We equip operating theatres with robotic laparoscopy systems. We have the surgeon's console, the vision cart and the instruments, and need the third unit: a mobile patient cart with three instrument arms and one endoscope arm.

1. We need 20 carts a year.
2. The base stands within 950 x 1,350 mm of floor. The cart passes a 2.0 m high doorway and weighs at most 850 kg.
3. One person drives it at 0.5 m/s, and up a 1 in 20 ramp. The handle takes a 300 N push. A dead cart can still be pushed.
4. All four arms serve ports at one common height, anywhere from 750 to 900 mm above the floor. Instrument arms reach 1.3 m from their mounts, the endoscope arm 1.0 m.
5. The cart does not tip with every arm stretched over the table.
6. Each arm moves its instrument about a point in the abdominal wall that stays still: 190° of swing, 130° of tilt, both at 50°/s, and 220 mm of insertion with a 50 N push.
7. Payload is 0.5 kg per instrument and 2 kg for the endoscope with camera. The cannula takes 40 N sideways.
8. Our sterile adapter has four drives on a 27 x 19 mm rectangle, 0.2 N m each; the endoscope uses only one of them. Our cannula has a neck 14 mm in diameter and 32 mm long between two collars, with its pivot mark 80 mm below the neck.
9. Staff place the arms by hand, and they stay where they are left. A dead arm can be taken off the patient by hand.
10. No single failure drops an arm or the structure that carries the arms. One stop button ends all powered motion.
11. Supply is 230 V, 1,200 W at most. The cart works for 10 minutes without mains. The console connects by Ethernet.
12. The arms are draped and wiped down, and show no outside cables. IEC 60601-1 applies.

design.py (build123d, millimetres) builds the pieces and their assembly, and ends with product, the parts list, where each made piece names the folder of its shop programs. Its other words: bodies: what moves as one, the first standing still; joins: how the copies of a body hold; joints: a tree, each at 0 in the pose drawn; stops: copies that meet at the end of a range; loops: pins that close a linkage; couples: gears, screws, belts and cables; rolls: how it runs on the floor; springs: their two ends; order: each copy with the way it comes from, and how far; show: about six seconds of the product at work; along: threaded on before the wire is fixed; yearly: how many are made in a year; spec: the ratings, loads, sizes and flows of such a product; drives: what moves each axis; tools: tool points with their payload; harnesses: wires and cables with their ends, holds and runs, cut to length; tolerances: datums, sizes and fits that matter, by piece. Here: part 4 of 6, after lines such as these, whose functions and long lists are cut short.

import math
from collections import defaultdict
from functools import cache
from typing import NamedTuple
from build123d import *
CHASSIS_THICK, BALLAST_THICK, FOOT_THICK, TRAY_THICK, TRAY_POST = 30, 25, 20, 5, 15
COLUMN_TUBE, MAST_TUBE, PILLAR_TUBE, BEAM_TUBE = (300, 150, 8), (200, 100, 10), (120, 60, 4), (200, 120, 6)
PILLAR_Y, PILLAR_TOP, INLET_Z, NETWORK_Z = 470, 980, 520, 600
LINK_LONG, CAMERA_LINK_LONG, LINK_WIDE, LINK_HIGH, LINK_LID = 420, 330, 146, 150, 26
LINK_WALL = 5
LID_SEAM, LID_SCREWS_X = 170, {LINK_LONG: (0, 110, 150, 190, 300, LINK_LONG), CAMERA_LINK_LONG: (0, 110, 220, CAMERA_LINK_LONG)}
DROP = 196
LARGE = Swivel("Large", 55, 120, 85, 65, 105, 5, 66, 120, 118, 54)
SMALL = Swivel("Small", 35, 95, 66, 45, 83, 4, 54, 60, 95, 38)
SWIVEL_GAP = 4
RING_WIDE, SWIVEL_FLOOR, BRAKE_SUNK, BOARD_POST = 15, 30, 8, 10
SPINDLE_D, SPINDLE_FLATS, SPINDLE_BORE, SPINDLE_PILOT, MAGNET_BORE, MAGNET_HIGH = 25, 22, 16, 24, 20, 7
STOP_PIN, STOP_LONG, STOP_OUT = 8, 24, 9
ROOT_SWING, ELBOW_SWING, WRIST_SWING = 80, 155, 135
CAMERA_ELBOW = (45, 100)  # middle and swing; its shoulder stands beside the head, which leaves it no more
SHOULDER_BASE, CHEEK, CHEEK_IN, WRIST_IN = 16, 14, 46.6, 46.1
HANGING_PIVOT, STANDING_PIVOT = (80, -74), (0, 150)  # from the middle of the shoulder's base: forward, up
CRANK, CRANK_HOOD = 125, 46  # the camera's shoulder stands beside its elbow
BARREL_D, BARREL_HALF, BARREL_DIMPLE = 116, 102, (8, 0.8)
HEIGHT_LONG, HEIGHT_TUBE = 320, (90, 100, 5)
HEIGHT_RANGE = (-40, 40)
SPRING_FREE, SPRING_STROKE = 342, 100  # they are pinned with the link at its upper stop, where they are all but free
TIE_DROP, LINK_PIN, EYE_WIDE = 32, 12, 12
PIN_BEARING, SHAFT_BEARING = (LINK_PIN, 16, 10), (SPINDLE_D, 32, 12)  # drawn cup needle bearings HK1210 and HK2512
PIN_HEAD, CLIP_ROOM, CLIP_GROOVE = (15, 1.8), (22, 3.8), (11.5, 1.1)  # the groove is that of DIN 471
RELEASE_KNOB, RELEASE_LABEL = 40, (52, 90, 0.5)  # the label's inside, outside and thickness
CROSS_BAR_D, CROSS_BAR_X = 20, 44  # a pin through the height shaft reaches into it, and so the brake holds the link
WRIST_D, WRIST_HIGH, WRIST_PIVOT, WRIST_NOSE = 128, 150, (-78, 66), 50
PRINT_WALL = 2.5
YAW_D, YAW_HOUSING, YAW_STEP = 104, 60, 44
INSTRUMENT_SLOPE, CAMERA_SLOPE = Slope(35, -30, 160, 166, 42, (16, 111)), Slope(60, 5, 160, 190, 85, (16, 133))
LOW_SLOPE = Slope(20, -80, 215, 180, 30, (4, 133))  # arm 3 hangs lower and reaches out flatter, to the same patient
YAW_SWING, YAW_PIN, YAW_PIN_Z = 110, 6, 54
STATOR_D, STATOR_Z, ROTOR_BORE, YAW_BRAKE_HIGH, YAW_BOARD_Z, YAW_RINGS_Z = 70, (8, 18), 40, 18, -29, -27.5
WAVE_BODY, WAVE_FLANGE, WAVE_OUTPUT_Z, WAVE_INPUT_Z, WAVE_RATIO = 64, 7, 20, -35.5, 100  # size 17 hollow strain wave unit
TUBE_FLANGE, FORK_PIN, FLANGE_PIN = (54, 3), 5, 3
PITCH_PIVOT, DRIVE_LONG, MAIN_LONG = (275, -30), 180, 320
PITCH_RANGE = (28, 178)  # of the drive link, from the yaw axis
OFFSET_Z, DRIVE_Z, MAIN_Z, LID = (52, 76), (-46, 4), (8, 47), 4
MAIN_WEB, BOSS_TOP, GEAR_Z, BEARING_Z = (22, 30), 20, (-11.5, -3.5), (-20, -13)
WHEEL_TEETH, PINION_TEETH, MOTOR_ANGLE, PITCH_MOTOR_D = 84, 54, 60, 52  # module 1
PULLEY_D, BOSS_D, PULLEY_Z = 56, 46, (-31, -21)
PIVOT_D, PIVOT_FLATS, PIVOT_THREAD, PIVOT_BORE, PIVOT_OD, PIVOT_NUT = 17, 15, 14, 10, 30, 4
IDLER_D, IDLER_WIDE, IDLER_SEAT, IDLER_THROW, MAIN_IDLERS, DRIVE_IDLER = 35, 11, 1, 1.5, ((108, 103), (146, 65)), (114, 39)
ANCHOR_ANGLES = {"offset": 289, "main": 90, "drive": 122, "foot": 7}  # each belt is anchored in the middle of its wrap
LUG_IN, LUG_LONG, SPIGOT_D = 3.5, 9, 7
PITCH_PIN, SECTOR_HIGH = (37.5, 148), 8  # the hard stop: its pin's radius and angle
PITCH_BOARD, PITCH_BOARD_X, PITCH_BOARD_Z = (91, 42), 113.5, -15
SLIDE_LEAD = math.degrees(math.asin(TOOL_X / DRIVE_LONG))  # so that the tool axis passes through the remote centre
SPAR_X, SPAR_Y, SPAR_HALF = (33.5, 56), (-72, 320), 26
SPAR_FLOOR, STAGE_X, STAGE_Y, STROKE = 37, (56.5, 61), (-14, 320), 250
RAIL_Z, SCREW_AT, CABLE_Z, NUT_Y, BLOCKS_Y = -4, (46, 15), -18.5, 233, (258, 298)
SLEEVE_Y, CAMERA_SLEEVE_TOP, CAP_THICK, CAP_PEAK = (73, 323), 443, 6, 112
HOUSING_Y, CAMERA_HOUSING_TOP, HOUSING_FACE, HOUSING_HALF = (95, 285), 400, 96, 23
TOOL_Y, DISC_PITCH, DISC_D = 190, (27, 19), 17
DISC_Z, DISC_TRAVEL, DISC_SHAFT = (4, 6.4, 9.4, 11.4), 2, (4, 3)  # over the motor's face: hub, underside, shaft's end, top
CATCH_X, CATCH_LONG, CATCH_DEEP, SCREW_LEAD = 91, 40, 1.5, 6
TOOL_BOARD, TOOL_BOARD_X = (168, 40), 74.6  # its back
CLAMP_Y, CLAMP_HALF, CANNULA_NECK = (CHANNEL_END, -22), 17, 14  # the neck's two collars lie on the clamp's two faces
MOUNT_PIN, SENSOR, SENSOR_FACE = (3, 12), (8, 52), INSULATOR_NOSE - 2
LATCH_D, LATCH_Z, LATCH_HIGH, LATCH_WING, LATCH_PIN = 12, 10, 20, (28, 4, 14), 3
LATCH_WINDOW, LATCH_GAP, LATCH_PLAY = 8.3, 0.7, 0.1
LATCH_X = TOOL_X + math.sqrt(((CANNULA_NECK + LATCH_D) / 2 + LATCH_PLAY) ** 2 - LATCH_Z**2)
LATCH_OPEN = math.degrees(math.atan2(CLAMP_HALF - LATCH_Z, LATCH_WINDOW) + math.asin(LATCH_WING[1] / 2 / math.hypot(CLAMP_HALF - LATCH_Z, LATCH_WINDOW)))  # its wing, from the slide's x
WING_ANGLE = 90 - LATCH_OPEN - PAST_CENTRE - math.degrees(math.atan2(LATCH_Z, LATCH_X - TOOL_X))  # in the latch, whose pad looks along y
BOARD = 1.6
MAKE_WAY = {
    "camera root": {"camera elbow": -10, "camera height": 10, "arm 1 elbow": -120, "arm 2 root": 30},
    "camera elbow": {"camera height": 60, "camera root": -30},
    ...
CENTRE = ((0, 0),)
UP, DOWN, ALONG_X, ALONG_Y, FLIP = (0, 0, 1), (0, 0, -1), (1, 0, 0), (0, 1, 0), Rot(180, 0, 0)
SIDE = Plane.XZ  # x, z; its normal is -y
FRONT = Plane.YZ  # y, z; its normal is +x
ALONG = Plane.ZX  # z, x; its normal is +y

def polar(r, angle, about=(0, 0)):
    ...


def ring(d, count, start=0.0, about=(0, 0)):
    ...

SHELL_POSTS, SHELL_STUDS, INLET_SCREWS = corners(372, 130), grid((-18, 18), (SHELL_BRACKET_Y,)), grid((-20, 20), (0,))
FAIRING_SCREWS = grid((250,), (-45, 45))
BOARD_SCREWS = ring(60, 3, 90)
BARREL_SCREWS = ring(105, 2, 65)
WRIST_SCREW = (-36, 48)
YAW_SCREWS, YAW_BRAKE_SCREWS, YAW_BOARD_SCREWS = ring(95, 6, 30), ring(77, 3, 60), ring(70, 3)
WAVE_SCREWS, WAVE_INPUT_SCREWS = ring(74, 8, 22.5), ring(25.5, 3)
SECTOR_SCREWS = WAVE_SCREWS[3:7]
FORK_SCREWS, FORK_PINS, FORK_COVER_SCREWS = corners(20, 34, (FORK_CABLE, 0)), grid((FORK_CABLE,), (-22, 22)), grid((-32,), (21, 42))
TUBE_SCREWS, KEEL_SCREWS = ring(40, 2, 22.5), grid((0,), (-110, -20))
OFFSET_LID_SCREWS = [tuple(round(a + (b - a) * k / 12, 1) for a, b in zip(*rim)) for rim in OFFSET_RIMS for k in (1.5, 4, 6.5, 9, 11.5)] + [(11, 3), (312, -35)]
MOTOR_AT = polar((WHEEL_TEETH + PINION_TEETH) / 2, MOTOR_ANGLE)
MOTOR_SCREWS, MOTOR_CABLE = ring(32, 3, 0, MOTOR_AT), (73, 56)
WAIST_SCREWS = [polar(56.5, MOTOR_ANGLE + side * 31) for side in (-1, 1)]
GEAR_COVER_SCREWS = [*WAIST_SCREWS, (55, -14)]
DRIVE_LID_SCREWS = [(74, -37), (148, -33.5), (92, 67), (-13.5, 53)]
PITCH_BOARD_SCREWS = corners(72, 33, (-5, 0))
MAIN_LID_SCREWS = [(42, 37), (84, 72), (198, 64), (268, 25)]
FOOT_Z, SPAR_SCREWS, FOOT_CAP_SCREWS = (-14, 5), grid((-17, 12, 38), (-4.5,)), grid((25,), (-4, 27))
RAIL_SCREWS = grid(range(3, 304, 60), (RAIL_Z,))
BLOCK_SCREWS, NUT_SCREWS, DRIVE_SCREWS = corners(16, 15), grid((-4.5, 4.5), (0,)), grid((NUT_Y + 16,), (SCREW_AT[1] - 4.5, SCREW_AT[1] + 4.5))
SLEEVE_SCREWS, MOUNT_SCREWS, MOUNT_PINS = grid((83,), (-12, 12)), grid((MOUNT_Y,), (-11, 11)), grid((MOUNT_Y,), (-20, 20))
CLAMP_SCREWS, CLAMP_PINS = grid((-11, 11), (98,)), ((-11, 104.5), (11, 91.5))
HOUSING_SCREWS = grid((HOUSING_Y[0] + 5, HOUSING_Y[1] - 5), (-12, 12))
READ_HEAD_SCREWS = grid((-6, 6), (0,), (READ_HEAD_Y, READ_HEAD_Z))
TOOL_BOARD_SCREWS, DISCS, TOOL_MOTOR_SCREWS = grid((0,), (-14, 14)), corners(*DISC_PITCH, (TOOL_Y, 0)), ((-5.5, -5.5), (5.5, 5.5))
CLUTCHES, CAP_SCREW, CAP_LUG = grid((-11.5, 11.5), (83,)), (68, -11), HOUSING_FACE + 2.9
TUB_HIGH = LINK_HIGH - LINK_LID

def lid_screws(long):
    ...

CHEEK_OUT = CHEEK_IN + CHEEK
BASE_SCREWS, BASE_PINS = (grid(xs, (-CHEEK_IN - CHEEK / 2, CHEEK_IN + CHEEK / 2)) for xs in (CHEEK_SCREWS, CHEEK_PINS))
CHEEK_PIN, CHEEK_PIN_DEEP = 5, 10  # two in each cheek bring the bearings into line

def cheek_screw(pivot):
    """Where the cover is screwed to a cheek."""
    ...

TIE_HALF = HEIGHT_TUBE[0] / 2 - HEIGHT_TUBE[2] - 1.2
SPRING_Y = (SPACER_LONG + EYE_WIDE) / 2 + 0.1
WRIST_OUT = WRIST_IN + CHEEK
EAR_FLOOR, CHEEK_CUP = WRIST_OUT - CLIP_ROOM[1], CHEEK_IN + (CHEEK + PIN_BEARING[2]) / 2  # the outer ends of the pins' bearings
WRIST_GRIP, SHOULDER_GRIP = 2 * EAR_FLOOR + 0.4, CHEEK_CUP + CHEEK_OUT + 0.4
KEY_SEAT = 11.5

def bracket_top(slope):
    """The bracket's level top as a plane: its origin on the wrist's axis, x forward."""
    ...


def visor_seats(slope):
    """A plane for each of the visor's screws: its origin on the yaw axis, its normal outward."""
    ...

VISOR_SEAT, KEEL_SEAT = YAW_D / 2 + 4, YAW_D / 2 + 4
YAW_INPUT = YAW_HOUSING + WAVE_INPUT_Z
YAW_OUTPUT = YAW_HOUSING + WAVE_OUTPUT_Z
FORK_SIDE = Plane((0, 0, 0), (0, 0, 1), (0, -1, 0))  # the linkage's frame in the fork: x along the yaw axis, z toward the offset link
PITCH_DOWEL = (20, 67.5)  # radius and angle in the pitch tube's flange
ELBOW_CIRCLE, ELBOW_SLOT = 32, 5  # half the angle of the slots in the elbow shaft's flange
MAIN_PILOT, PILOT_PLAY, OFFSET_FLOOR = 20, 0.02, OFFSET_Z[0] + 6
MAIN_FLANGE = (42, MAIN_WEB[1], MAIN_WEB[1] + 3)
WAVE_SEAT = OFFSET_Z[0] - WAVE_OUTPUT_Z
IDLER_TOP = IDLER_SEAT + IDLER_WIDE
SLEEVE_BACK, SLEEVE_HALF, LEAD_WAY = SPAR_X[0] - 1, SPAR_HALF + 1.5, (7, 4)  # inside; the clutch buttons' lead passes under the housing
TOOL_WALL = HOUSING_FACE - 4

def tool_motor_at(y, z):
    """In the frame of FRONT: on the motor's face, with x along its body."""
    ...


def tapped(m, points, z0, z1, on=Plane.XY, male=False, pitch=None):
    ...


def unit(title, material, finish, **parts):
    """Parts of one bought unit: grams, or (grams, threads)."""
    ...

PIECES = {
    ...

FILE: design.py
    **unit("hardened dowel pin 8 x 24, ISO 8734", "bearing steel", "ground steel", Stop_pin=9.4),
    **unit("hardened dowel pin 6 x 16, ISO 8734", "bearing steel", "ground steel", Yaw_stop_pin=3.5),
    **unit("hardened dowel pin 5 x 16, ISO 8734", "bearing steel", "ground steel", Fork_pin=2.4, Cheek_pin=2.4),
    **unit("hardened dowel pin 3 x 8, ISO 8734", "bearing steel", "ground steel", Flange_pin=0.44),
    **unit("dowel pin 3 x 12, ISO 8734, stainless", "stainless steel 440C", "ground steel", Mount_pin=0.66),
    **unit("dowel pin 3 x 30, ISO 8734, stainless", "stainless steel 440C", "ground steel", Latch_pin=1.65),
    **unit("snap grommet for a 40 mm hole in a 4 mm wall", "pa6", "black plastic", Pillar_grommet=2.5),
    **unit("snap grommet for a 40 mm hole in a 6 mm wall", "pa6", "black plastic", Beam_grommet=2.9),
    **unit("snap grommet for a 40 mm hole in an 8 mm wall", "pa6", "black plastic", Column_grommet=3.2),
    **unit("adhesive cable tie mount 12.5 x 12.5", "pa6", "white plastic", Tie_mount=0.4),
    "Pivot bearing inner ring": {"bought": "BEARING 6903"},
    "Pivot bearing outer ring": {"bought": "BEARING 6903"},
    "Idler": {"bought": "BEARING 6202"},  # its outer ring turns with the belt; both rings are drawn as one
    "Lift nut": {"bought": "ISO7040 M12"},
    "Lift washer": {"bought": "ISO7089 M12"},
    "Hood washer": {"bought": "ISO7089 M6"},
    "Insert": {"bought": "INSERT M4x8"},
    "Mount insert": {"bought": "INSERT M5x10"},
    "Cap insert": {"bought": "INSERT M3x6"},
}
PIECES["Latch washer"]["flexible"] = PIECES["Pin circlip"]["flexible"] = True
PIECES["Shell post"]["threads"] = tapped(8, CENTRE, -2.5, -12, male=True)
PIECES["Column foot"]["threads"] = tapped(8, SHELL_POSTS, FOOT_THICK, 0)
PIECES["Pillar"]["threads"] = tapped(16, [(0, NETWORK_Z)], -PILLAR_TUBE[1] / 2, PILLAR_TUBE[2] - PILLAR_TUBE[1] / 2, SIDE, pitch=1.5)
STANDARDS = {"Cap": "ISO4762", "Earth": "ISO4762", "Button": "ISO7380", "Countersunk": "ISO10642", "Set": "ISO4026"}

# Putting it together

PLACES, BODIES = defaultdict(list), defaultdict(list, base=[])
JOINS, JOINTS, STOPS, LOOPS, COUPLES, SPRINGS, DRIVES, TOOLS, WHEELS = ([] for _ in range(9))
WIRED = {}  # by joint: what its wiring needs to know


def spot(frame, *point):
    return [round(v, 3) + 0.0 for v in (frame * Pos(*point)).position]


def way(frame, direction):
    return [round(v, 6) + 0.0 for v in (frame * Pos(*direction)).position - frame.position]


def place(name, body, at):
    PLACES[name].append(at)
    BODIES[body].append(f"{name}-{len(PLACES[name])}")
    return BODIES[body][-1]


def join(how, first, *others):
    JOINS.extend([first, other, how] for other in others)


def joint(name, on, moves, frame, axis=UP, kind="hinge", **words):
    JOINTS.append({"name": name, "type": kind, "on": on, "moves": moves, "at": spot(frame, 0, 0, 0), "axis": way(frame, axis), **words})
    if name in MAKE_WAY:
        JOINTS[-1]["after"] = MAKE_WAY[name]
    return name

class Bench:
    """A sub-assembly, and the order in which things are fitted to it. A thing comes from the given side of its own frame."""

    def __init__(self, name):
        self.name, self.steps = name, []

    def put(self, copies, frame, side, travel):
        self.steps.append({"put": copies, **({"from": way(frame, side), "travel": travel} if self.steps else {})})
        return copies

    def fit(self, name, body, at, side=UP, travel=60):
        return self.put([place(name, body, at)], at, side, travel)[0]

    def fit_all(self, name, body, places, side=UP, travel=60):
        return self.put([place(name, body, at) for at in places], places[0], side, travel)

    def fit_unit(self, side, travel, *parts):
        return self.put([place(*part) for part in parts], parts[0][2], side, travel)

    def take(self, other, frame, side, travel):
        self.steps += [{"group": other.name, "steps": other.steps}, {"put": ["@" + other.name], "from": way(frame, side), "travel": travel}]

    def lift_then_back(self, up, back):
        """The way out of what was fitted last, in place of a straight one."""
        self.steps[-1] = {"put": self.steps[-1]["put"], "path": [[0, 0, up], [0, back, 0]]}

    def screw(self, kind, m, long, body, frame, points, z, side=UP, deep=0, locked=False):
        """Their heads bear at height z of the frame, on the side given."""
        name = f"{kind} screw M{m}x{long}" + ", thread lock" * locked
        PIECES[name] = {"bought": f"{STANDARDS[kind]} M{m}x{long}"}
        return self.fit_all(name, body, [frame * Pos(x, y, z) * (FLIP if side == DOWN else Rot()) for x, y in points], UP, long + 10 + deep)

    def earth(self, long, at):
        """A lock washer that bites into the bare metal, room for the lugs, and a screw that holds nothing else."""
        self.fit("Earth lock washer", "base", at, travel=10)
        return self.screw("Earth", 4, long, "base", at, CENTRE, 1.5)[0], at * Pos(0, 0, 0.5)

    def grommet(self, name, host, body, at):
        join("snap", self.fit(name + " grommet", body, at, travel=15), host)

    def tie(self, host, body, frame, at, out, along, bundle=5.0, side=UP, travel=10):
        """A tie mount stuck to the host, and the hold that it gives."""
        stuck = frame * Plane(at, along, out).location
        mount = self.fit("Tie mount", body, stuck, side, travel)
        join("glue", host, mount)
        return {"tie": mount, "at": spot(stuck, 0, 0, 4 + bundle / 2), "along": way(stuck, (1, 0, 0))}


class Link(NamedTuple):
    """A body at its bench, with the piece and the frame at which the next joint takes hold."""

    bench: Bench
    body: str
    piece: str
    frame: Location


def swivel(name, size, parent, child, angle, swing, middle=0.0, deep=0):
    """parent.frame lies on the floor's underside and child.frame on the driven face; angle is the child's turn on the parent."""
    bench, body, seat, face, m = parent.bench, parent.body, parent.frame, child.frame, size.screw
    pin = child.bench.fit("Stop pin", child.body, face * Pos(size.stop_r, 0, STOP_OUT - STOP_LONG), travel=25)
    shaft = child.bench.fit(f"{size.name} spindle", child.body, face, travel=20)
    bench.fit_unit(DOWN, 25 + deep, (f"{size.name} outer ring", body, seat), (f"{size.name} inner ring", child.body, face * Pos(0, 0, SWIVEL_GAP)))
    bench.screw("Cap", m, 20, body, seat, ring(size.outer_circle, 8), m + 0.4, DOWN, deep, locked=True)
    bench.take(child.bench, face, DOWN, 100 + deep)
    bench.screw("Cap", m, 5 * m + 5, child.body, face, ring(size.inner_circle, 8), SWIVEL_GAP + RING_WIDE, locked=True)
    floor = seat * Pos(0, 0, SWIVEL_FLOOR) * Rot(0, 0, 22.5)
    brake, hub = bench.fit_unit(UP, 100, (f"{size.name} brake", body, floor), (f"{size.name} brake hub", child.body, face * Pos(0, 0, SWIVEL_GAP + SWIVEL_FLOOR)))
    bench.screw("Cap", m, 20 * m - 40, body, floor, ring(size.outer_circle, 4), size.brake_high - BRAKE_SUNK)
    magnet = bench.fit("Joint encoder ring", child.body, face * Pos(0, 0, SWIVEL_GAP + SWIVEL_FLOOR + size.brake_high + 2))
    top = floor * Pos(0, 0, size.brake_high + BOARD_POST)
    card = bench.fit("Joint board", body, top)
    bench.screw("Cap", 3, 8, body, top, BOARD_SCREWS, BOARD)
    join("press", pin, child.piece)
    join("glue", shaft, hub, magnet)
    turned = (angle - middle + 180) % 360 - 180
    limits = [-swing - turned, swing - turned]
    joint(name, body, child.body, seat * Pos(0, 0, RING_WIDE / 2), range=limits, holds_by=[brake, hub])
    STOPS.extend({"joint": name, "at": end, "between": [pin, parent.piece]} for end in limits)
    WIRED[name] = dict(board=card, top=top, brake=brake, face=face, size=size)


def pivot_bearing(bench, housing, housing_body, shaft_body, at, side):
    outer, inner = bench.fit_unit(side, 45, ("Pivot bearing outer ring", housing_body, at), ("Pivot bearing inner ring", shaft_body, at))
    join("glue", housing, outer)
    return inner


def pulley_bearings(bench, housing, housing_body, shaft_body, at, anchor):
    join("glue", housing, bench.fit("Belt lug", housing_body, at * Rot(0, 0, anchor) * Pos(BOSS_D / 2 - LUG_IN, 0, BOSS_TOP - LUG_LONG), travel=15))
    upper = pivot_bearing(bench, housing, housing_body, shaft_body, at * Pos(0, 0, BOSS_TOP - 7), UP)
    bench.fit("Bearing spacer", shaft_body, at, DOWN, 45)
    return upper, pivot_bearing(bench, housing, housing_body, shaft_body, at * Pos(0, 0, BEARING_Z[0]), DOWN)


def idler(bench, body, at):
    join("press", bench.fit("Eccentric", body, at, travel=40), bench.fit("Idler", body, at * Pos(0, 0, IDLER_SEAT), travel=40))
    bench.screw("Countersunk", 4, 25, body, at, [(IDLER_THROW, 0)], IDLER_TOP, locked=True)


def strain_wave(bench, at, turned, housing, output, rotor):
    return bench.fit_unit(UP, 70, ("Strain wave housing", housing, at), ("Strain wave output", output, at * Rot(0, 0, turned)), ("Strain wave input", rotor, at))


def tool_drive(arm, stage):
    n, bench, body = arm.name, Bench(f"{arm.name} tool drive"), f"{arm.name} stage"
    front = stage * FRONT.location
    housing, motors = bench.fit("Camera housing" if arm.camera else "Tool housing", body, stage), []
    for k, (y, z) in enumerate(DISCS[:1] if arm.camera else DISCS, 1):
        at, name, sprung = front * tool_motor_at(y, z), f"{n} disc {k}", f"{n} plunge {k}"
        motor, shaft = bench.fit_unit(DOWN, 45, ("Tool motor", body, at), ("Tool motor shaft", name, at))
        bench.screw("Countersunk", 2, 6, body, at, TOOL_MOTOR_SCREWS, HOUSING_FACE - TOOL_WALL, locked=True)
        spring, driver = bench.fit("Disc spring", name, at, travel=15), bench.fit("Tool disc", sprung, at, travel=15)
        keeper = bench.screw("Cap", 2, 4, name, at, CENTRE, DISC_Z[2], locked=True)[0]
        DRIVES.append({"joint": joint(name, body, name, at, range=[-260, 260]), "by": [motor, shaft], "rated": 0.25, "peak": 0.5, "speed": 360, "brake": False})
        joint(sprung, name, sprung, at * Pos(0, 0, DISC_Z[1]), kind="slide", range=[-DISC_TRAVEL, 0])
        STOPS.extend({"joint": sprung, "at": end, "between": [driver, other]} for end, other in ((0, keeper), (-DISC_TRAVEL, shaft)))
        SPRINGS.append({"copy": spring, "from": [name, spot(at, 0, 0, DISC_Z[0] - DISC_TRAVEL)], "to": [sprung, spot(at, 0, 0, DISC_Z[1])]})
        motors.append(motor)
    contacts = bench.fit("Contact block", body, front * Pos(TOOL_Y, 0), DOWN, 45)
    at = front * Pos(TOOL_Y, 0, TOOL_BOARD_X) * FLIP
    card = bench.fit("Tool board", body, at, travel=20)
    bench.screw("Cap", 3, 8, body, at, TOOL_BOARD_SCREWS, BOARD)
    join("solder", card, contacts, *motors)
    TOOLS.append({"on": housing, "at": spot(stage, HOUSING_FACE, TOOL_Y, 0), "payload_kg": 2 if arm.camera else 0.5})
    return bench, card


def slide_cap(arm, top):
    bench, body, keys = Bench(f"{arm.name} slide cap"), f"{arm.name} stage", []
    cap, (x, y) = bench.fit("Slide cap", body, top), CAP_SCREW
    for seat in (*(Pos(x, y) * side * Pos(0, 0, SLEEVE_HALF - 0.1) for side in (Rot(), FLIP)), FRONT.location * Pos(y, 0, CAP_LUG)):
        join("press", cap, bench.fit("Cap insert", body, top * seat, travel=15))  # melted in
    for at in CLUTCHES:
        seat = top * ALONG.location * Pos(*at, CAP_THICK)
        keys.append((bench.fit("Release button", body, seat, travel=30), seat))
        nut = bench.fit("Release button nut", body, seat * Pos(0, 0, -CAP_THICK - 3), DOWN, 25)
    return bench, keys, nut


def cannula_clamp(arm, frame):
    """The clamp with its latches, on its insulator."""
    n, body, flat, along = arm.name, f"{arm.name} spar", frame * SIDE.location, frame * ALONG.location
    bench, middle = Bench(f"{n} cannula clamp"), -sum(CLAMP_Y) / 2
    clamp = bench.fit("Cannula clamp", body, frame)
    for k, (side, turned) in enumerate(((1, Rot()), (-1, FLIP)), 1):
        name, pivot = f"{n} latch {k}", flat * Pos(LATCH_X, side * LATCH_Z, middle)
        wing, at = Bench(name), pivot * Pos(0, 0, LATCH_GAP / 2 - 0.02) * turned * Rot(0, 0, 180 - LATCH_OPEN - WING_ANGLE)
        latch = wing.fit("Cannula latch", name, at)
        join("glue", latch, wing.fit("Latch pad", name, at, ALONG_Y, 10))
        bench.take(wing, pivot, (0, side, 0), 30)
        washer = bench.fit("Latch washer", body, pivot * FLIP * Pos(0, 0, (LATCH_HIGH - LATCH_GAP) / 2 + 0.02), (0, -side, 0), 20)
        join("press", clamp, bench.fit("Latch pin", body, pivot * Pos(0, 0, -15), travel=35))
        limits = [2 * LATCH_OPEN - 180, 0]
        joint(name, body, name, at, range=limits, holds_by=[washer, latch])
        STOPS.extend({"joint": name, "at": end, "between": [latch, clamp]} for end in limits)
    join("press", clamp, *bench.fit_all("Mount pin", body, [along * Pos(*at, CLAMP_Y[0] - MOUNT_PIN[1] / 2) for at in CLAMP_PINS], DOWN, 15))
    mount = Bench(f"{n} cannula insulator")
    insulator = mount.fit("Cannula insulator", body, frame)
    join("press", insulator, *mount.fit_all("Mount insert", body, [frame * FRONT.location * Pos(*at, SPAR_X[1]) * FLIP for at in MOUNT_SCREWS], travel=15))  # melted in
    sensor = mount.fit("Cannula sensor", body, frame, (-1, 0, 0), 55)
    join("glue", insulator, sensor)
    bench.take(mount, along, DOWN, 20)
    bench.screw("Cap", 4, 20, body, along, CLAMP_SCREWS, SPAR_Y[0] + 4.5, DOWN, locked=True)
    return bench, sensor


def slide(arm, frame):
    n, stage = arm.name, frame * Pos(0, arm.stage, 0)
    fixed, moving, front = f"{n} spar", f"{n} stage", stage * FRONT.location
    rail_at = Pos(SPAR_FLOOR + 10, 0, RAIL_Z) * Plane((0, 0, 0), (0, 0, -1), (0, 1, 0)).location
    screw_at = Pos(SCREW_AT[0], NUT_Y, SCREW_AT[1]) * Rot(-90, 0, 0)
    inner = Bench(f"{n} stage")
    deck = inner.fit("Stage", moving, stage)
    reader = inner.fit("Read head", moving, stage, (-1, 0, 0), 20)
    inner.screw("Countersunk", 3, 8, moving, front, READ_HEAD_SCREWS, STAGE_X[1])
    inner.fit("Slide rail", moving, stage * rail_at, (0, 1, 0), 20)
    inner.screw("Cap", 3, 8, moving, front, RAIL_SCREWS, SPAR_FLOOR + 7, DOWN)
    for y in BLOCKS_Y:
        inner.fit("Slide block", fixed, frame * rail_at * Pos(0, 0, y), UP, STAGE_Y[1] + arm.stage + 30 - y)
    motor, screw, nut = inner.fit_unit((-1, 0, 0), 30, ("Insertion motor", moving, stage * screw_at), ("Insertion screw", f"{n} screw", stage * screw_at), ("Insertion nut", fixed, frame * screw_at))
    inner.screw("Countersunk", 3, 8, moving, front, DRIVE_SCREWS, STAGE_X[1])

    bench, back = Bench(f"{n} slide"), frame * FRONT.location
    foot = bench.fit("Slide foot", fixed, frame)
    rings = pulley_bearings(bench, foot, fixed, f"{n} main link", frame, ANCHOR_ANGLES["foot"])
    spar = bench.fit("Spar", fixed, frame, (1, 0, 0), 20)
    bench.screw("Countersunk", 5, 12, fixed, back, SPAR_SCREWS, SPAR_FLOOR, locked=True)
    join("glue", spar, bench.fit("Insertion scale", fixed, frame, ALONG_X, 20))
    join("press", spar, *bench.fit_all("Mount pin", fixed, [back * Pos(*at, SPAR_X[1] - MOUNT_PIN[1] / 2) for at in MOUNT_PINS], travel=15))
    bench.take(inner, frame, (1, 0, 0), 40)
    bench.screw("Countersunk", 3, 6, fixed, back, [(y + at, z + RAIL_Z) for at in BLOCKS_Y for y, z in BLOCK_SCREWS], SPAR_X[0] + 0.5, DOWN, locked=True)
    bench.screw("Countersunk", 3, 8, fixed, back, [(y + NUT_Y, SCREW_AT[1]) for y, _ in NUT_SCREWS], SPAR_X[0], DOWN, locked=True)
    bench.fit("Camera sleeve" if arm.camera else "Slide sleeve", moving, stage, (0, 1, 0), 270)
    bench.screw("Countersunk", 3, 8, moving, front, SLEEVE_SCREWS, STAGE_X[1] + 3)
    top = stage * Pos(0, CAMERA_SLEEVE_TOP if arm.camera else SLEEVE_Y[1], 0)
    cap, keys, last = slide_cap(arm, top)
    bench.take(cap, top, ALONG_Y, 30)
    for side, sign in ((UP, 1), (DOWN, -1)):
        bench.screw("Button", 3, 8, moving, top, [CAP_SCREW], sign * (SLEEVE_HALF + 3), side)
    bench.screw("Button", 3, 8, moving, top * FRONT.location, [(CAP_SCREW[1], 0)], HOUSING_FACE + 6)
    drive, card = tool_drive(arm, stage)
    bench.take(drive, frame, (1, 0, 0), 50)
    bench.screw("Cap", 3, 35, moving, front, HOUSING_SCREWS, HOUSING_FACE - 4)
    mount, sensor = cannula_clamp(arm, frame)
    bench.take(mount, frame, ALONG_X, 30)
    bench.screw("Cap", 5, 25, fixed, back, MOUNT_SCREWS, SPAR_X[0] + 5.5, DOWN, locked=True)

    insertion = joint(f"{n} insertion", fixed, moving, frame * Pos(SPAR_FLOOR + 7, sum(BLOCKS_Y) / 2, RAIL_Z), (0, 1, 0), "slide", range=[-arm.stage, STROKE - arm.stage])
    COUPLES.append({"follows": joint(f"{n} screw", moving, f"{n} screw", stage * screw_at * Pos(0, 0, 20)), "drive": insertion, "ratio": 360 / SCREW_LEAD, "between": [screw, nut], "unit": True})
    DRIVES.append({"joint": insertion, "by": [motor, screw], "rated": 60, "peak": 120, "speed": 150, "brake": True})
    WIRED[insertion] = dict(board=card, motor=motor, frame=frame, stage=stage, spar=spar, deck=deck, reader=reader, sensor=sensor, keys=keys, top=top, last=last)
    return Link(bench, fixed, foot, frame), rings


def belt_pulley(bench, body, at, shaft):
    """It is bonded on its shaft's flats with retaining compound."""
    pulley = bench.fit("Belt pulley", body, at, DOWN, 40)
    join("glue", pulley, shaft, bench.fit("Belt lug", body, at * Pos(PULLEY_D / 2 - LUG_IN, 0, PULLEY_Z[0]), DOWN, 30))
    return pulley, bench.fit("Pivot nut", body, at * Pos(0, 0, PULLEY_Z[0] - PIVOT_NUT), DOWN, 25)


def linkage(arm, frame):
    """Offset, drive and main link with the slide: a parallelogram, kept true by two belts."""
    n, chord = arm.name, math.degrees(math.asin(-PITCH_PIVOT[1] / MAIN_LONG))
    offset, drive, main = f"{n} yaw", f"{n} drive link", f"{n} main link"
    first = frame * Pos(*PITCH_PIVOT)
    d = first * Rot(0, 0, arm.pitch)
    second = d * Pos(DRIVE_LONG, 0)
    m = second * Rot(0, 0, chord - arm.pitch)
    third = m * Pos(MAIN_LONG, 0)
    tool, rings = slide(arm, third * Rot(0, 0, arm.pitch - chord - SLIDE_LEAD - 90))

    outer = Bench(f"{n} main link")
    main_link = outer.fit("Main link", main, m)
    main_ties = {name: outer.tie(main_link, main, m, (*at, MAIN_WEB[1]), UP, along, 3) for name, at, along in (("t1", (75, 32), (2, 1, 0)), ("t2", (240, 18), (4, -1, 0)))}
    for at in MAIN_IDLERS:
        idler(outer, main, m * Pos(*at, MAIN_WEB[0]) * FLIP)
    main_belt = outer.fit("Main belt", main, m, DOWN, 20)
    outer.fit("Belt cover", main, m, DOWN, 15)
    outer.screw("Countersunk", 3, 8, main, m, MAIN_LID_SCREWS, MAIN_Z[0] - PRINT_WALL, DOWN)
    outer.take(tool.bench, m, DOWN, 90)
    join("press", outer.fit("Slide shaft", main, third * Rot(0, 0, 45), travel=80), *rings)
    outer.screw("Cap", 4, 10, main, third, ring(32, 4, 45), MAIN_FLANGE[2], locked=True)
    slide_nut = outer.fit("Pivot nut", main, third * Pos(0, 0, BEARING_Z[0] - PIVOT_NUT), DOWN, 20)
    outer.fit("Foot cap", tool.body, tool.frame, DOWN, 30)
    outer.screw("Cap", 3, 10, tool.body, tool.frame, FOOT_CAP_SCREWS, FOOT_Z[0] - 4, DOWN)

    bench = Bench(f"{n} linkage")
    drive_link = bench.fit("Drive link", drive, d)
    _, output, fast = strain_wave(bench, d * Pos(0, 0, WAVE_SEAT), ANCHOR_ANGLES["offset"] - arm.pitch, drive, offset, f"{n} pitch wheel")
    bench.screw("Cap", 3, 12, drive, d, [p for p in WAVE_SCREWS if p not in SECTOR_SCREWS], WAVE_SEAT + WAVE_FLANGE, locked=True)
    bench.fit("Stop sector", drive, d * Pos(0, 0, WAVE_SEAT + WAVE_FLANGE), travel=25)
    bench.screw("Cap", 3, 20, drive, d, SECTOR_SCREWS, WAVE_SEAT + WAVE_FLANGE + SECTOR_HIGH, locked=True)
    wheel = bench.fit("Pitch wheel", f"{n} pitch wheel", d, DOWN, 50)
    bench.screw("Cap", 3, 10, f"{n} pitch wheel", d, WAVE_INPUT_SCREWS, GEAR_Z[1] - 4, DOWN, locked=True)
    motor_at, pinion_at = d * Pos(*MOTOR_AT, DRIVE_Z[1]), d * Pos(*MOTOR_AT) * Rot(0, 0, MOTOR_ANGLE + 180 / PINION_TEETH)
    motor, shaft = bench.fit_unit(UP, 50, ("Pitch motor", drive, motor_at), ("Pitch motor shaft", f"{n} pitch motor", pinion_at * Pos(0, 0, DRIVE_Z[1])))
    bench.screw("Countersunk", 3, 10, drive, d, MOTOR_SCREWS, DRIVE_Z[1] - 6, DOWN, locked=True)
    pinion = bench.fit("Pitch pinion", f"{n} pitch motor", pinion_at, DOWN, 50)
    join("glue", pinion, shaft)
    gear_cover = bench.fit("Gear cover", drive, d, DOWN, 40)
    bench.screw("Countersunk", 3, 12, drive, d, GEAR_COVER_SCREWS, BEARING_Z[0], DOWN)
    steady = pivot_bearing(bench, gear_cover, drive, offset, d * Pos(0, 0, BEARING_Z[0]), DOWN)
    bench.fit("Barrel cover", drive, d)
    bench.screw("Cap", 3, 10, drive, d, WAIST_SCREWS, DRIVE_Z[1] + 4)
    rings = pulley_bearings(bench, drive_link, drive, main, second, ANCHOR_ANGLES["drive"])
    card_at = d * Pos(PITCH_BOARD_X, 0, PITCH_BOARD_Z) * FLIP
    card = bench.fit("Pitch board", drive, card_at, travel=40)
    bench.screw("Cap", 3, 8, drive, card_at, PITCH_BOARD_SCREWS, BOARD)

    bench.take(outer, m, UP, 110)
    elbow = m * Rot(0, 0, ANCHOR_ANGLES["main"])
    elbow_shaft = bench.fit("Elbow shaft", main, elbow, travel=90)
    join("press", elbow_shaft, *rings)
    bench.screw("Cap", 4, 10, main, elbow, ring(ELBOW_CIRCLE, 8), MAIN_FLANGE[2], locked=True)  # left slack until the belt is tensioned
    magnet = bench.fit("Pitch encoder ring", main, elbow * Pos(0, 0, PULLEY_Z[1]), DOWN, 40)
    follower, elbow_nut = belt_pulley(bench, main, elbow, elbow_shaft)
    join("glue", follower, magnet)

    offset_link, held = bench.fit("Offset link", offset, frame, travel=20), first * Rot(0, 0, ANCHOR_ANGLES["offset"])
    join("press", offset_link, bench.fit("Stop pin", offset, first * Pos(*polar(*PITCH_PIN), OFFSET_Z[0] - STOP_OUT - 0.5), travel=40))
    offset_ties = {name: bench.tie(offset_link, offset, frame, (x, -x / 9, OFFSET_FLOOR), UP, (9, -1, 0), 4) for name, x in (("t1", 95), ("t2", 200))}
    join("press", offset_link, bench.fit("Flange pin", offset, held * Pos(*polar(*PITCH_DOWEL), OFFSET_Z[0] + 1), travel=30))
    tube = bench.fit("Pitch tube", offset, held, travel=120)
    join("press", tube, steady)
    bench.screw("Cap", 3, 16, offset, held, ring(40, 8), OFFSET_Z[0] + 9, locked=True)
    anchor, _ = belt_pulley(bench, offset, held, tube)
    drive_belt = bench.fit("Drive belt", drive, d, DOWN, 30)
    idler(bench, drive, d * Pos(*DRIVE_IDLER, BEARING_Z[0]) * FLIP)
    # With both belts taut, a jig holds the tool axis on the remote centre and the elbow's flange is tightened; then the main link is shut
    bench.fit("Main link lid", main, m, ALONG_Y, 130)
    bench.screw("Countersunk", 3, 10, main, m, MAIN_LID_SCREWS, MAIN_Z[1] + LID)

    low, high = (a - arm.pitch for a in PITCH_RANGE)
    pitch = joint(f"{n} pitch", offset, drive, first * Pos(0, 0, WAVE_SEAT + 10), range=[low, high])
    bend, tilt = joint(f"{n} elbow pivot", drive, main, second, range=[-high, -low]), joint(f"{n} slide pivot", main, tool.body, third, range=[low, high])
    # Both belts are open, not crossed: each rides on the link that turns, round a pulley that stays behind, which reverses the sense
    COUPLES.append({"follows": bend, "drive": pitch, "ratio": -1, "between": [follower, anchor], "belt": drive_belt, "crossed": True})
    COUPLES.append({"follows": tilt, "drive": bend, "ratio": -1, "between": [tool.piece, drive_link], "belt": main_belt, "crossed": True})
    COUPLES.append({"follows": joint(f"{n} pitch wheel", drive, f"{n} pitch wheel", first * Pos(0, 0, 15)), "drive": pitch, "ratio": WAVE_RATIO, "between": [fast, output], "unit": True})
    COUPLES.append({"follows": joint(f"{n} pitch motor", drive, f"{n} pitch motor", motor_at * Pos(0, 0, 15)), "drive": f"{n} pitch wheel", "ratio": -WHEEL_TEETH / PINION_TEETH, "between": [pinion, wheel]})
    DRIVES.append({"joint": pitch, "by": [motor, shaft], "rated": 27, "peak": 54, "speed": 60, "brake": True})
    WIRED[pitch] = {"board": card, "motor": motor, "frame": frame, "d": d, "m": m, "offset ties": offset_ties, "main ties": main_ties, "slide nut": slide_nut, "elbow nut": elbow_nut}
    return Link(bench, offset, offset_link, frame)


def manipulator(arm, face):
    """The yaw unit under the wrist, and all that it carries."""
    n, slope, kind = arm.name, arm.slope, {INSTRUMENT_SLOPE: "", CAMERA_SLOPE: "camera ", LOW_SLOPE: "low "}[arm.slope]
    body, turning, rotor = f"{n} bracket", f"{n} yaw", f"{n} yaw rotor"
    u = face * bracket_top(slope).location.inverse()
    out = u * Pos(0, 0, YAW_OUTPUT) * Rot(0, 0, arm.yaw)

    gear = Bench(f"{n} yaw reducer")
    _, output, fast = strain_wave(gear, u * Pos(0, 0, YAW_HOUSING), arm.yaw, body, turning, rotor)
    shaft = gear.fit("Rotor shaft", rotor, u, DOWN, 20)
    gear.screw("Cap", 3, 10, rotor, u, WAVE_INPUT_SCREWS, YAW_INPUT - 4, DOWN, locked=True)
    magnets = gear.fit("Yaw rotor", rotor, u, DOWN, 60)
    tube = gear.fit("Cable tube", turning, u * Rot(0, 0, arm.yaw), travel=120)
    gear.screw("Countersunk", 3, 10, turning, out, TUBE_SCREWS, TUBE_FLANGE[1] - 0.2, locked=True)

    drive = Bench(f"{n} yaw drive")
    housing, stator = drive.fit("Yaw housing", body, u), drive.fit("Yaw stator", body, u, DOWN, 35)
    join("glue", housing, stator)
    join("press", housing, drive.fit("Yaw stop pin", body, u * Pos(-33.5, 0, YAW_PIN_Z) * Rot(0, -90, 0), travel=25))
    drive.take(gear, u, UP, 110)
    drive.screw("Cap", 3, 12, body, u, WAVE_SCREWS, YAW_HOUSING + WAVE_FLANGE, locked=True)
    brake, hub = drive.fit_unit(DOWN, 40, ("Yaw brake", body, u), ("Yaw brake hub", rotor, u))
    drive.screw("Cap", 3, 10, body, u, YAW_BRAKE_SCREWS, -7, DOWN)
    join("glue", shaft, magnets, hub, drive.fit("Motor encoder ring", rotor, u * Pos(0, 0, YAW_RINGS_Z), DOWN, 20))
    join("glue", tube, drive.fit("Yaw encoder ring", turning, u * Pos(0, 0, YAW_RINGS_Z), DOWN, 20))
    card_at = u * Pos(0, 0, YAW_BOARD_Z) * FLIP
    card = drive.fit("Yaw board", body, card_at, travel=20)
    drive.screw("Cap", 3, 8, body, card_at, YAW_BOARD_SCREWS, BOARD)

    bench = Bench(f"{n} manipulator")
    bracket = bench.fit(f"{kind}yaw bracket".capitalize(), body, u)
    bench.fit(f"{kind}visor".capitalize(), body, u, (-1, 0, 0), 60)
    for seat in visor_seats(slope):
        bench.screw("Cap", 3, 10, body, u * seat.location, CENTRE, VISOR_SEAT)
    bench.take(drive, u, UP, 60)
    bench.screw("Cap", 4, 50, body, u, YAW_SCREWS, YAW_STEP)
    bench.fit("Keel cover", body, u, ALONG_X, 40)
    bench.screw("Cap", 4, 12, body, u * FRONT.location, KEEL_SCREWS, KEEL_SEAT, deep=20)
    fork, side = bench.fit("Fork", turning, out, travel=50), out * FORK_SIDE.location
    bench.screw("Cap", 3, 16, turning, out, ring(40, 8), 8, locked=True)
    join("press", fork, *bench.fit_all("Fork pin", turning, [side * Pos(*at, OFFSET_Z[0] - 10) for at in FORK_PINS], travel=20))
    bench.fit("Fork cover", turning, out)
    for facing, sign in ((UP, 1), (DOWN, -1)):
        bench.screw("Button", 3, 10, turning, out * FRONT.location, FORK_COVER_SCREWS, sign * (29.1 + PRINT_WALL), facing)
    links = linkage(arm, side)
    bench.take(links.bench, side, UP, 130)
    bench.screw("Cap", 5, 16, turning, side, FORK_SCREWS, OFFSET_FLOOR, locked=True)
    d = WIRED[f"{n} pitch"]["d"]
    bench.fit("Drive link lid", f"{n} drive link", d, DOWN, 15)
    bench.screw("Countersunk", 3, 10, f"{n} drive link", d, DRIVE_LID_SCREWS, DRIVE_Z[0] - LID, DOWN)
    bench.fit("Offset link lid", turning, side, travel=15)
    bench.screw("Countersunk", 4, 12, turning, side, OFFSET_LID_SCREWS, OFFSET_Z[1] + LID)

    yaw = joint(f"{n} yaw", body, turning, u * Pos(0, 0, YAW_HOUSING + 10), range=[-YAW_SWING - arm.yaw, YAW_SWING - arm.yaw])
    COUPLES.append({"follows": joint(rotor, body, rotor, u * Pos(0, 0, YAW_HOUSING - 15)), "drive": yaw, "ratio": -WAVE_RATIO, "between": [fast, output], "unit": True})
    DRIVES.append({"joint": yaw, "by": [stator, magnets], "rated": 31, "peak": 54, "speed": 60, "brake": True})
    WIRED[yaw] = dict(board=card, stator=stator, brake=brake, u=u)
    return Link(bench, body, bracket, face)


def thrust_washers(bench, name, host, body, at, half):
    """On each side of a piece."""
    for turned in (Rot(), FLIP):
        join("glue", host, bench.fit(name, body, at * SIDE.location * turned * Pos(0, 0, half), travel=15))


def link_pin(bench, name, body, at, head, grip):
    """It slides in by hand, turns with the piece in its middle, and runs in needles at its ends. A circlip keeps it."""
    at = at * SIDE.location * Pos(0, 0, head)
    pin = bench.fit(name, body, at, travel=130)
    join("snap", bench.fit("Pin circlip", body, at * Pos(0, 0, -grip - CLIP_GROOVE[1] + 0.05), DOWN, 15), pin)
    return pin


def shoulder(arm, face):
    """Shoulder, height link and wrist: a sprung parallelogram that keeps the wrist upright."""
    n, pivot = arm.name, STANDING_PIVOT if arm.camera else HANGING_PIVOT
    body, link, wrist, tie = f"{n} shoulder", f"{n} height link", f"{n} wrist", f"{n} tie bar"
    upright = face * FLIP * Pos(0, CRANK, 0) if arm.camera else face
    s, tilt = upright * Pos(pivot[0], 0, pivot[1]), Rot(0, -arm.height, 0)
    w = s * tilt * Pos(HEIGHT_LONG, 0, 0) * tilt.inverse()
    seat, below = w * Pos(-WRIST_PIVOT[0], 0, -WRIST_PIVOT[1]), Pos(0, 0, -TIE_DROP)
    reach = (s.inverse() * w).position + Vector(0, 0, TIE_DROP)
    lean = Rot(0, -math.degrees(math.atan2(reach.Z, reach.X)), 0)

    outer = Bench(f"{n} wrist")
    yoke, turned = outer.fit("Wrist yoke", wrist, seat), arm.wrist - arm.shoulder
    for side in (Rot(), FLIP):
        join("press", yoke, *outer.fit_all("Pin bearing", wrist, [at * SIDE.location * side * Pos(0, 0, EAR_FLOOR - PIN_BEARING[2]) for at in (w, w * below)], travel=20))
    swivel(wrist, SMALL, Link(outer, wrist, yoke, seat), manipulator(arm, seat * Pos(0, 0, -SWIVEL_GAP) * Rot(0, 0, turned)), turned, WRIST_SWING)
    bar = Bench(tie)
    thrust_washers(bar, "Pin washer", bar.fit("Tie bar", tie, s * below * tilt), tie, s * below, TIE_HALF)
    outer.take(bar, s * tilt, (-1, 0, 0), 50)
    link_pin(outer, "Link pin", tie, w * below, WRIST_GRIP / 2, WRIST_GRIP)
    spring = "Camera gas spring" if arm.camera else "Gas spring"
    springs = {f"{n} spring {k}": Pos(0, y, 0) for k, y in enumerate((-SPRING_Y, SPRING_Y), 1)}
    for name, aside in springs.items():
        strut, ends = Bench(name), [(f"{spring} {end}", f"{name} {end}", at * lean * aside) for end, at in (("rod", s * below), ("tube", w))]
        for eye, (_, end, at) in zip(strut.fit_unit(UP, 80, *ends), ends):
            join("press", eye, strut.fit("Pin bearing", end, at * SIDE.location * Pos(0, 0, -PIN_BEARING[2] / 2), travel=15))
        outer.take(strut, w * lean, UP, 80)
    outer.fit_all("Eye spacer", link, [w * SIDE.location * Pos(0, 0, 2 * k * SPRING_Y) for k in (-1, 0, 1)], (0, 1, 0), 40)
    outer.fit("Eye spacer", tie, s * below * SIDE.location, (0, 1, 0), 40)
    box = Bench(link)
    tube = box.fit("Height link", link, s * tilt)
    roof = HEIGHT_TUBE[1] / 2 - HEIGHT_TUBE[2]
    ties = {name: box.tie(tube, link, s * tilt, (x, 0, roof), DOWN, ALONG_X, side=(side, 0, 0), travel=130) for name, x, side in (("t1", 80, -1), ("t2", 230, 1))}
    join("glue", tube, box.fit("Cross bar", link, s * tilt * SIDE.location * Pos(CROSS_BAR_X, 0), travel=100))
    join("glue", tube, box.fit("Barrel hood", link, s * tilt, travel=30))
    for name, at in (("Pin washer", w), ("Shaft washer", s)):
        thrust_washers(box, name, tube, link, at, HEIGHT_TUBE[0] / 2)
    outer.take(box, s * tilt, (-1, 0, 0), 380)
    link_pin(outer, "Link pin", link, w, WRIST_GRIP / 2, WRIST_GRIP)
    cover = outer.fit("Wrist cover", wrist, seat, travel=170)
    for side, z in ((UP, WRIST_OUT + 0.1 + PRINT_WALL), (DOWN, -WRIST_OUT - 0.1 - PRINT_WALL)):
        outer.screw("Button", 4, 12, wrist, seat * SIDE.location, [WRIST_SCREW], z, side)
    cap, crown = Bench(f"{n} wrist cap"), seat * Pos(0, 0, WRIST_HIGH)
    join("snap", cap.fit("Wrist cap", wrist, crown), cover)
    WIRED[wrist].update(key=cap.fit("Release button", wrist, crown * Pos(0, 0, KEY_SEAT), travel=30), key_at=crown * Pos(0, 0, KEY_SEAT))
    cap.fit("Release button nut", wrist, crown * Pos(0, 0, KEY_SEAT - PRINT_WALL - 3), DOWN, 25)
    outer.take(cap, crown, UP, 30)

    bench, flat = Bench(body), s * SIDE.location
    base, cheeks, under = bench.fit("Camera crank" if arm.camera else "Shoulder base", body, face), [], face * Pos(0, -CRANK * arm.camera, 0)
    join("press", base, *bench.fit_all("Cheek pin", body, [under * Pos(*at, CHEEK_PIN_DEEP - SHOULDER_BASE) * FLIP for at in BASE_PINS], travel=20))
    if arm.camera:
        held = bench.tie(base, body, upright, (-48, -10, SHOULDER_BASE), UP, ALONG_Y)
        bench.fit("Camera neck", body, upright, travel=20)
    for k, z in enumerate((CHEEK_IN, -CHEEK_OUT), 1):
        side = Bench(f"{n} cheek {k}")
        cheeks.append(side.fit("Camera cheek" if arm.camera else "Shoulder cheek", body, flat * Pos(0, 0, z)))
        for name, y, wide in (("Shaft bearing", 0, SHAFT_BEARING[2]), ("Pin bearing", -TIE_DROP, PIN_BEARING[2])):
            join("press", cheeks[-1], side.fit(name, body, flat * Pos(0, y, z + (CHEEK - wide) / 2), travel=20))
        bench.take(side, flat, (0, math.copysign(1, pivot[1]), 0), 100)
    bench.screw("Cap", 6, 20, body, under, BASE_SCREWS, -7)
    if not arm.camera:
        held = bench.tie(cheeks[1], body, upright, (-2, CHEEK_IN, -74), (0, -1, 0), ALONG_X)
    bench.take(outer, s * tilt, (1, 0, 0), 120)
    stop, turning = link_pin(bench, "Shoulder pin", tie, s * below, CHEEK_CUP + 0.1, SHOULDER_GRIP), s * tilt * SIDE.location
    shaft = bench.fit("Height shaft", link, turning, DOWN, 170)
    join("press", shaft, bench.fit("Cross pin", link, s * tilt * FRONT.location * Pos(0, 0, -14), DOWN, 90))
    brake_at, card_at = flat * Pos(0, 0, CHEEK_OUT) * Rot(0, 0, 45), flat * Pos(0, 0, -CHEEK_OUT) * Rot(0, 180, 0)
    brake, hub, _ = bench.fit_unit(UP, 50, ("Height brake", body, brake_at), ("Height brake hub", link, turning * Pos(0, 0, CHEEK_OUT)), ("Brake release", body, flat * Pos(0, 0, CHEEK_OUT)))
    bench.screw("Cap", 4, 40, body, brake_at, ring(SMALL.outer_circle, 4), SMALL.brake_high - BRAKE_SUNK)
    join("glue", shaft, hub, bench.fit("Joint encoder ring", link, turning * Pos(0, 0, -CHEEK_OUT - 1.4 - MAGNET_HIGH), DOWN, 20))
    bench.fit_all("Board standoff", body, [card_at * Pos(*p) for p in BOARD_SCREWS], travel=20)
    card = bench.fit("Joint board", body, card_at * Pos(0, 0, BOARD_POST), travel=20)
    bench.screw("Cap", 3, 6, body, card_at, BOARD_SCREWS, BOARD_POST + BOARD)
    if not arm.camera:
        bench.fit("Shoulder cover", body, face, (-1, 0, 0), 130)
    for side, sign, name in ((UP, 1, "Brake cap"), (DOWN, -1, "Barrel cap")):
        bench.screw("Cap", 4, 12, body, flat, [cheek_screw(pivot)], sign * (CHEEK_OUT + 5), side)
        cap = bench.fit(name, body, flat * Pos(0, 0, sign * CHEEK_OUT) * Rot(0, 0, 65) * Rot(90 - 90 * sign, 0, 0))
        bench.screw("Cap", 3, 12, body, flat, BARREL_SCREWS, sign * (CHEEK_OUT + 6), side)
        if name == "Brake cap":
            join("glue", cap, bench.fit("Release label", body, flat * Pos(0, 0, BARREL_HALF - RELEASE_LABEL[2]), travel=15))

    across, limits = (0, -1, 0), [a - arm.height for a in HEIGHT_RANGE]
    height = joint(f"{n} height", body, link, s, across, range=limits, holds_by=[brake, hub])
    STOPS.extend({"joint": height, "at": end, "between": [stop, tube]} for end in limits)
    joint(f"{n} level", link, wrist, w, across)
    joint(tie, body, tie, s * below, across)
    LOOPS.append({"between": [tie, wrist], "at": spot(w, 0, 0, -TIE_DROP), "axis": way(w, across)})
    for name, aside in springs.items():
        joint(name + " eye", tie, name + " rod", s * below * aside, across)
        joint(name, name + " rod", name + " tube", s * below * lean * aside * Pos(150, 0, 0), ALONG_X, "slide", range=[SPRING_FREE - SPRING_STROKE - reach.length, SPRING_FREE - reach.length])
        LOOPS.append({"between": [name + " tube", link], "at": spot(w * aside, 0, 0, 0), "axis": way(w, across)})
    WIRED[height] = dict(board=card, top=card_at * Pos(0, 0, BOARD_POST), brake=brake, upright=upright, s=s, tilt=tilt, w=w, tube=tube, tie=held, ties=ties)
    return Link(bench, body, base, face)

def setup_links(arm, face, k=0):
    """Setup link k with all that it carries; face is where its own swivel takes hold."""
    body, last = f"{arm.name} link {k + 1}", k == len(arm.links) - 1
    frame = face * FLIP if arm.camera else face * Pos(0, 0, -LINK_HIGH - DROP * k)
    long = CAMERA_LINK_LONG if arm.camera else LINK_LONG
    bench, seat, top = Bench(body), frame * Pos(long, 0, 0), frame * Pos(0, 0, TUB_HIGH)
    tub = bench.fit("Camera link" if arm.camera else "Setup link", body, frame)
    ties = {name: bench.tie(tub, body, frame, (k6 * long / 6, LINK_WIDE / 2 - LINK_WALL, z), (0, -1, 0), ALONG_X) for name, k6, z in (("t1", 1, 75), ("t2", 5, 100))}
    if not last:
        bench.fit("Drop fairing", body, frame, DOWN, 30)
        bench.screw("Cap", 4, 12, body, frame, FAIRING_SCREWS, -5, DOWN)
    turned = ((arm.shoulder if last else arm.links[k + 1]) - arm.links[k]) * (-1 if arm.camera else 1)
    next_face = seat * Pos(0, 0, -SWIVEL_GAP) * Rot(0, 0, turned)
    child = shoulder(arm, next_face) if last else setup_links(arm, next_face, k + 1)
    middle, swing = CAMERA_ELBOW if arm.camera else (0, ELBOW_SWING)
    swivel(f"{arm.name} elbow" + " 2" * k, LARGE, Link(bench, body, tub, seat), child, turned, swing, middle, deep=0 if last else DROP)
    held, rooted = tub, [p for p in lid_screws(long) if p[0] < LID_SEAM and not arm.camera]
    if k:
        root = Bench(body + " root")
        root.fit("Root block", body, top)
        held = root.fit("Drop post", body, frame * Pos(0, 0, LINK_HIGH), travel=20)
        root.screw("Cap", 5, 30, body, top, ring(LARGE.inner_circle, 8, 22.5), LINK_LID - 18, DOWN)
        bench.take(root, frame, UP, 20)
    elif rooted:
        held = bench.fit("Root block", body, top, travel=20)
    if rooted:
        bench.screw("Cap", 5, 30, body, top, rooted, LINK_LID - 6, locked=True)
    closing = Bench(body + " lid")
    lid_piece = closing.fit("Camera link lid" if arm.camera else "Link lid", body, top)
    join("snap", closing.fit("Elbow cap", body, seat * Pos(0, 0, LINK_HIGH), travel=15), lid_piece)
    bench.take(closing, frame, UP, 20)
    bench.screw("Cap", 5, 30, body, top, [p for p in lid_screws(long) if p not in rooted], LINK_LID - 6)
    WIRED[body] = dict(frame=frame, ties=ties)
    return Link(bench, body, held, face)
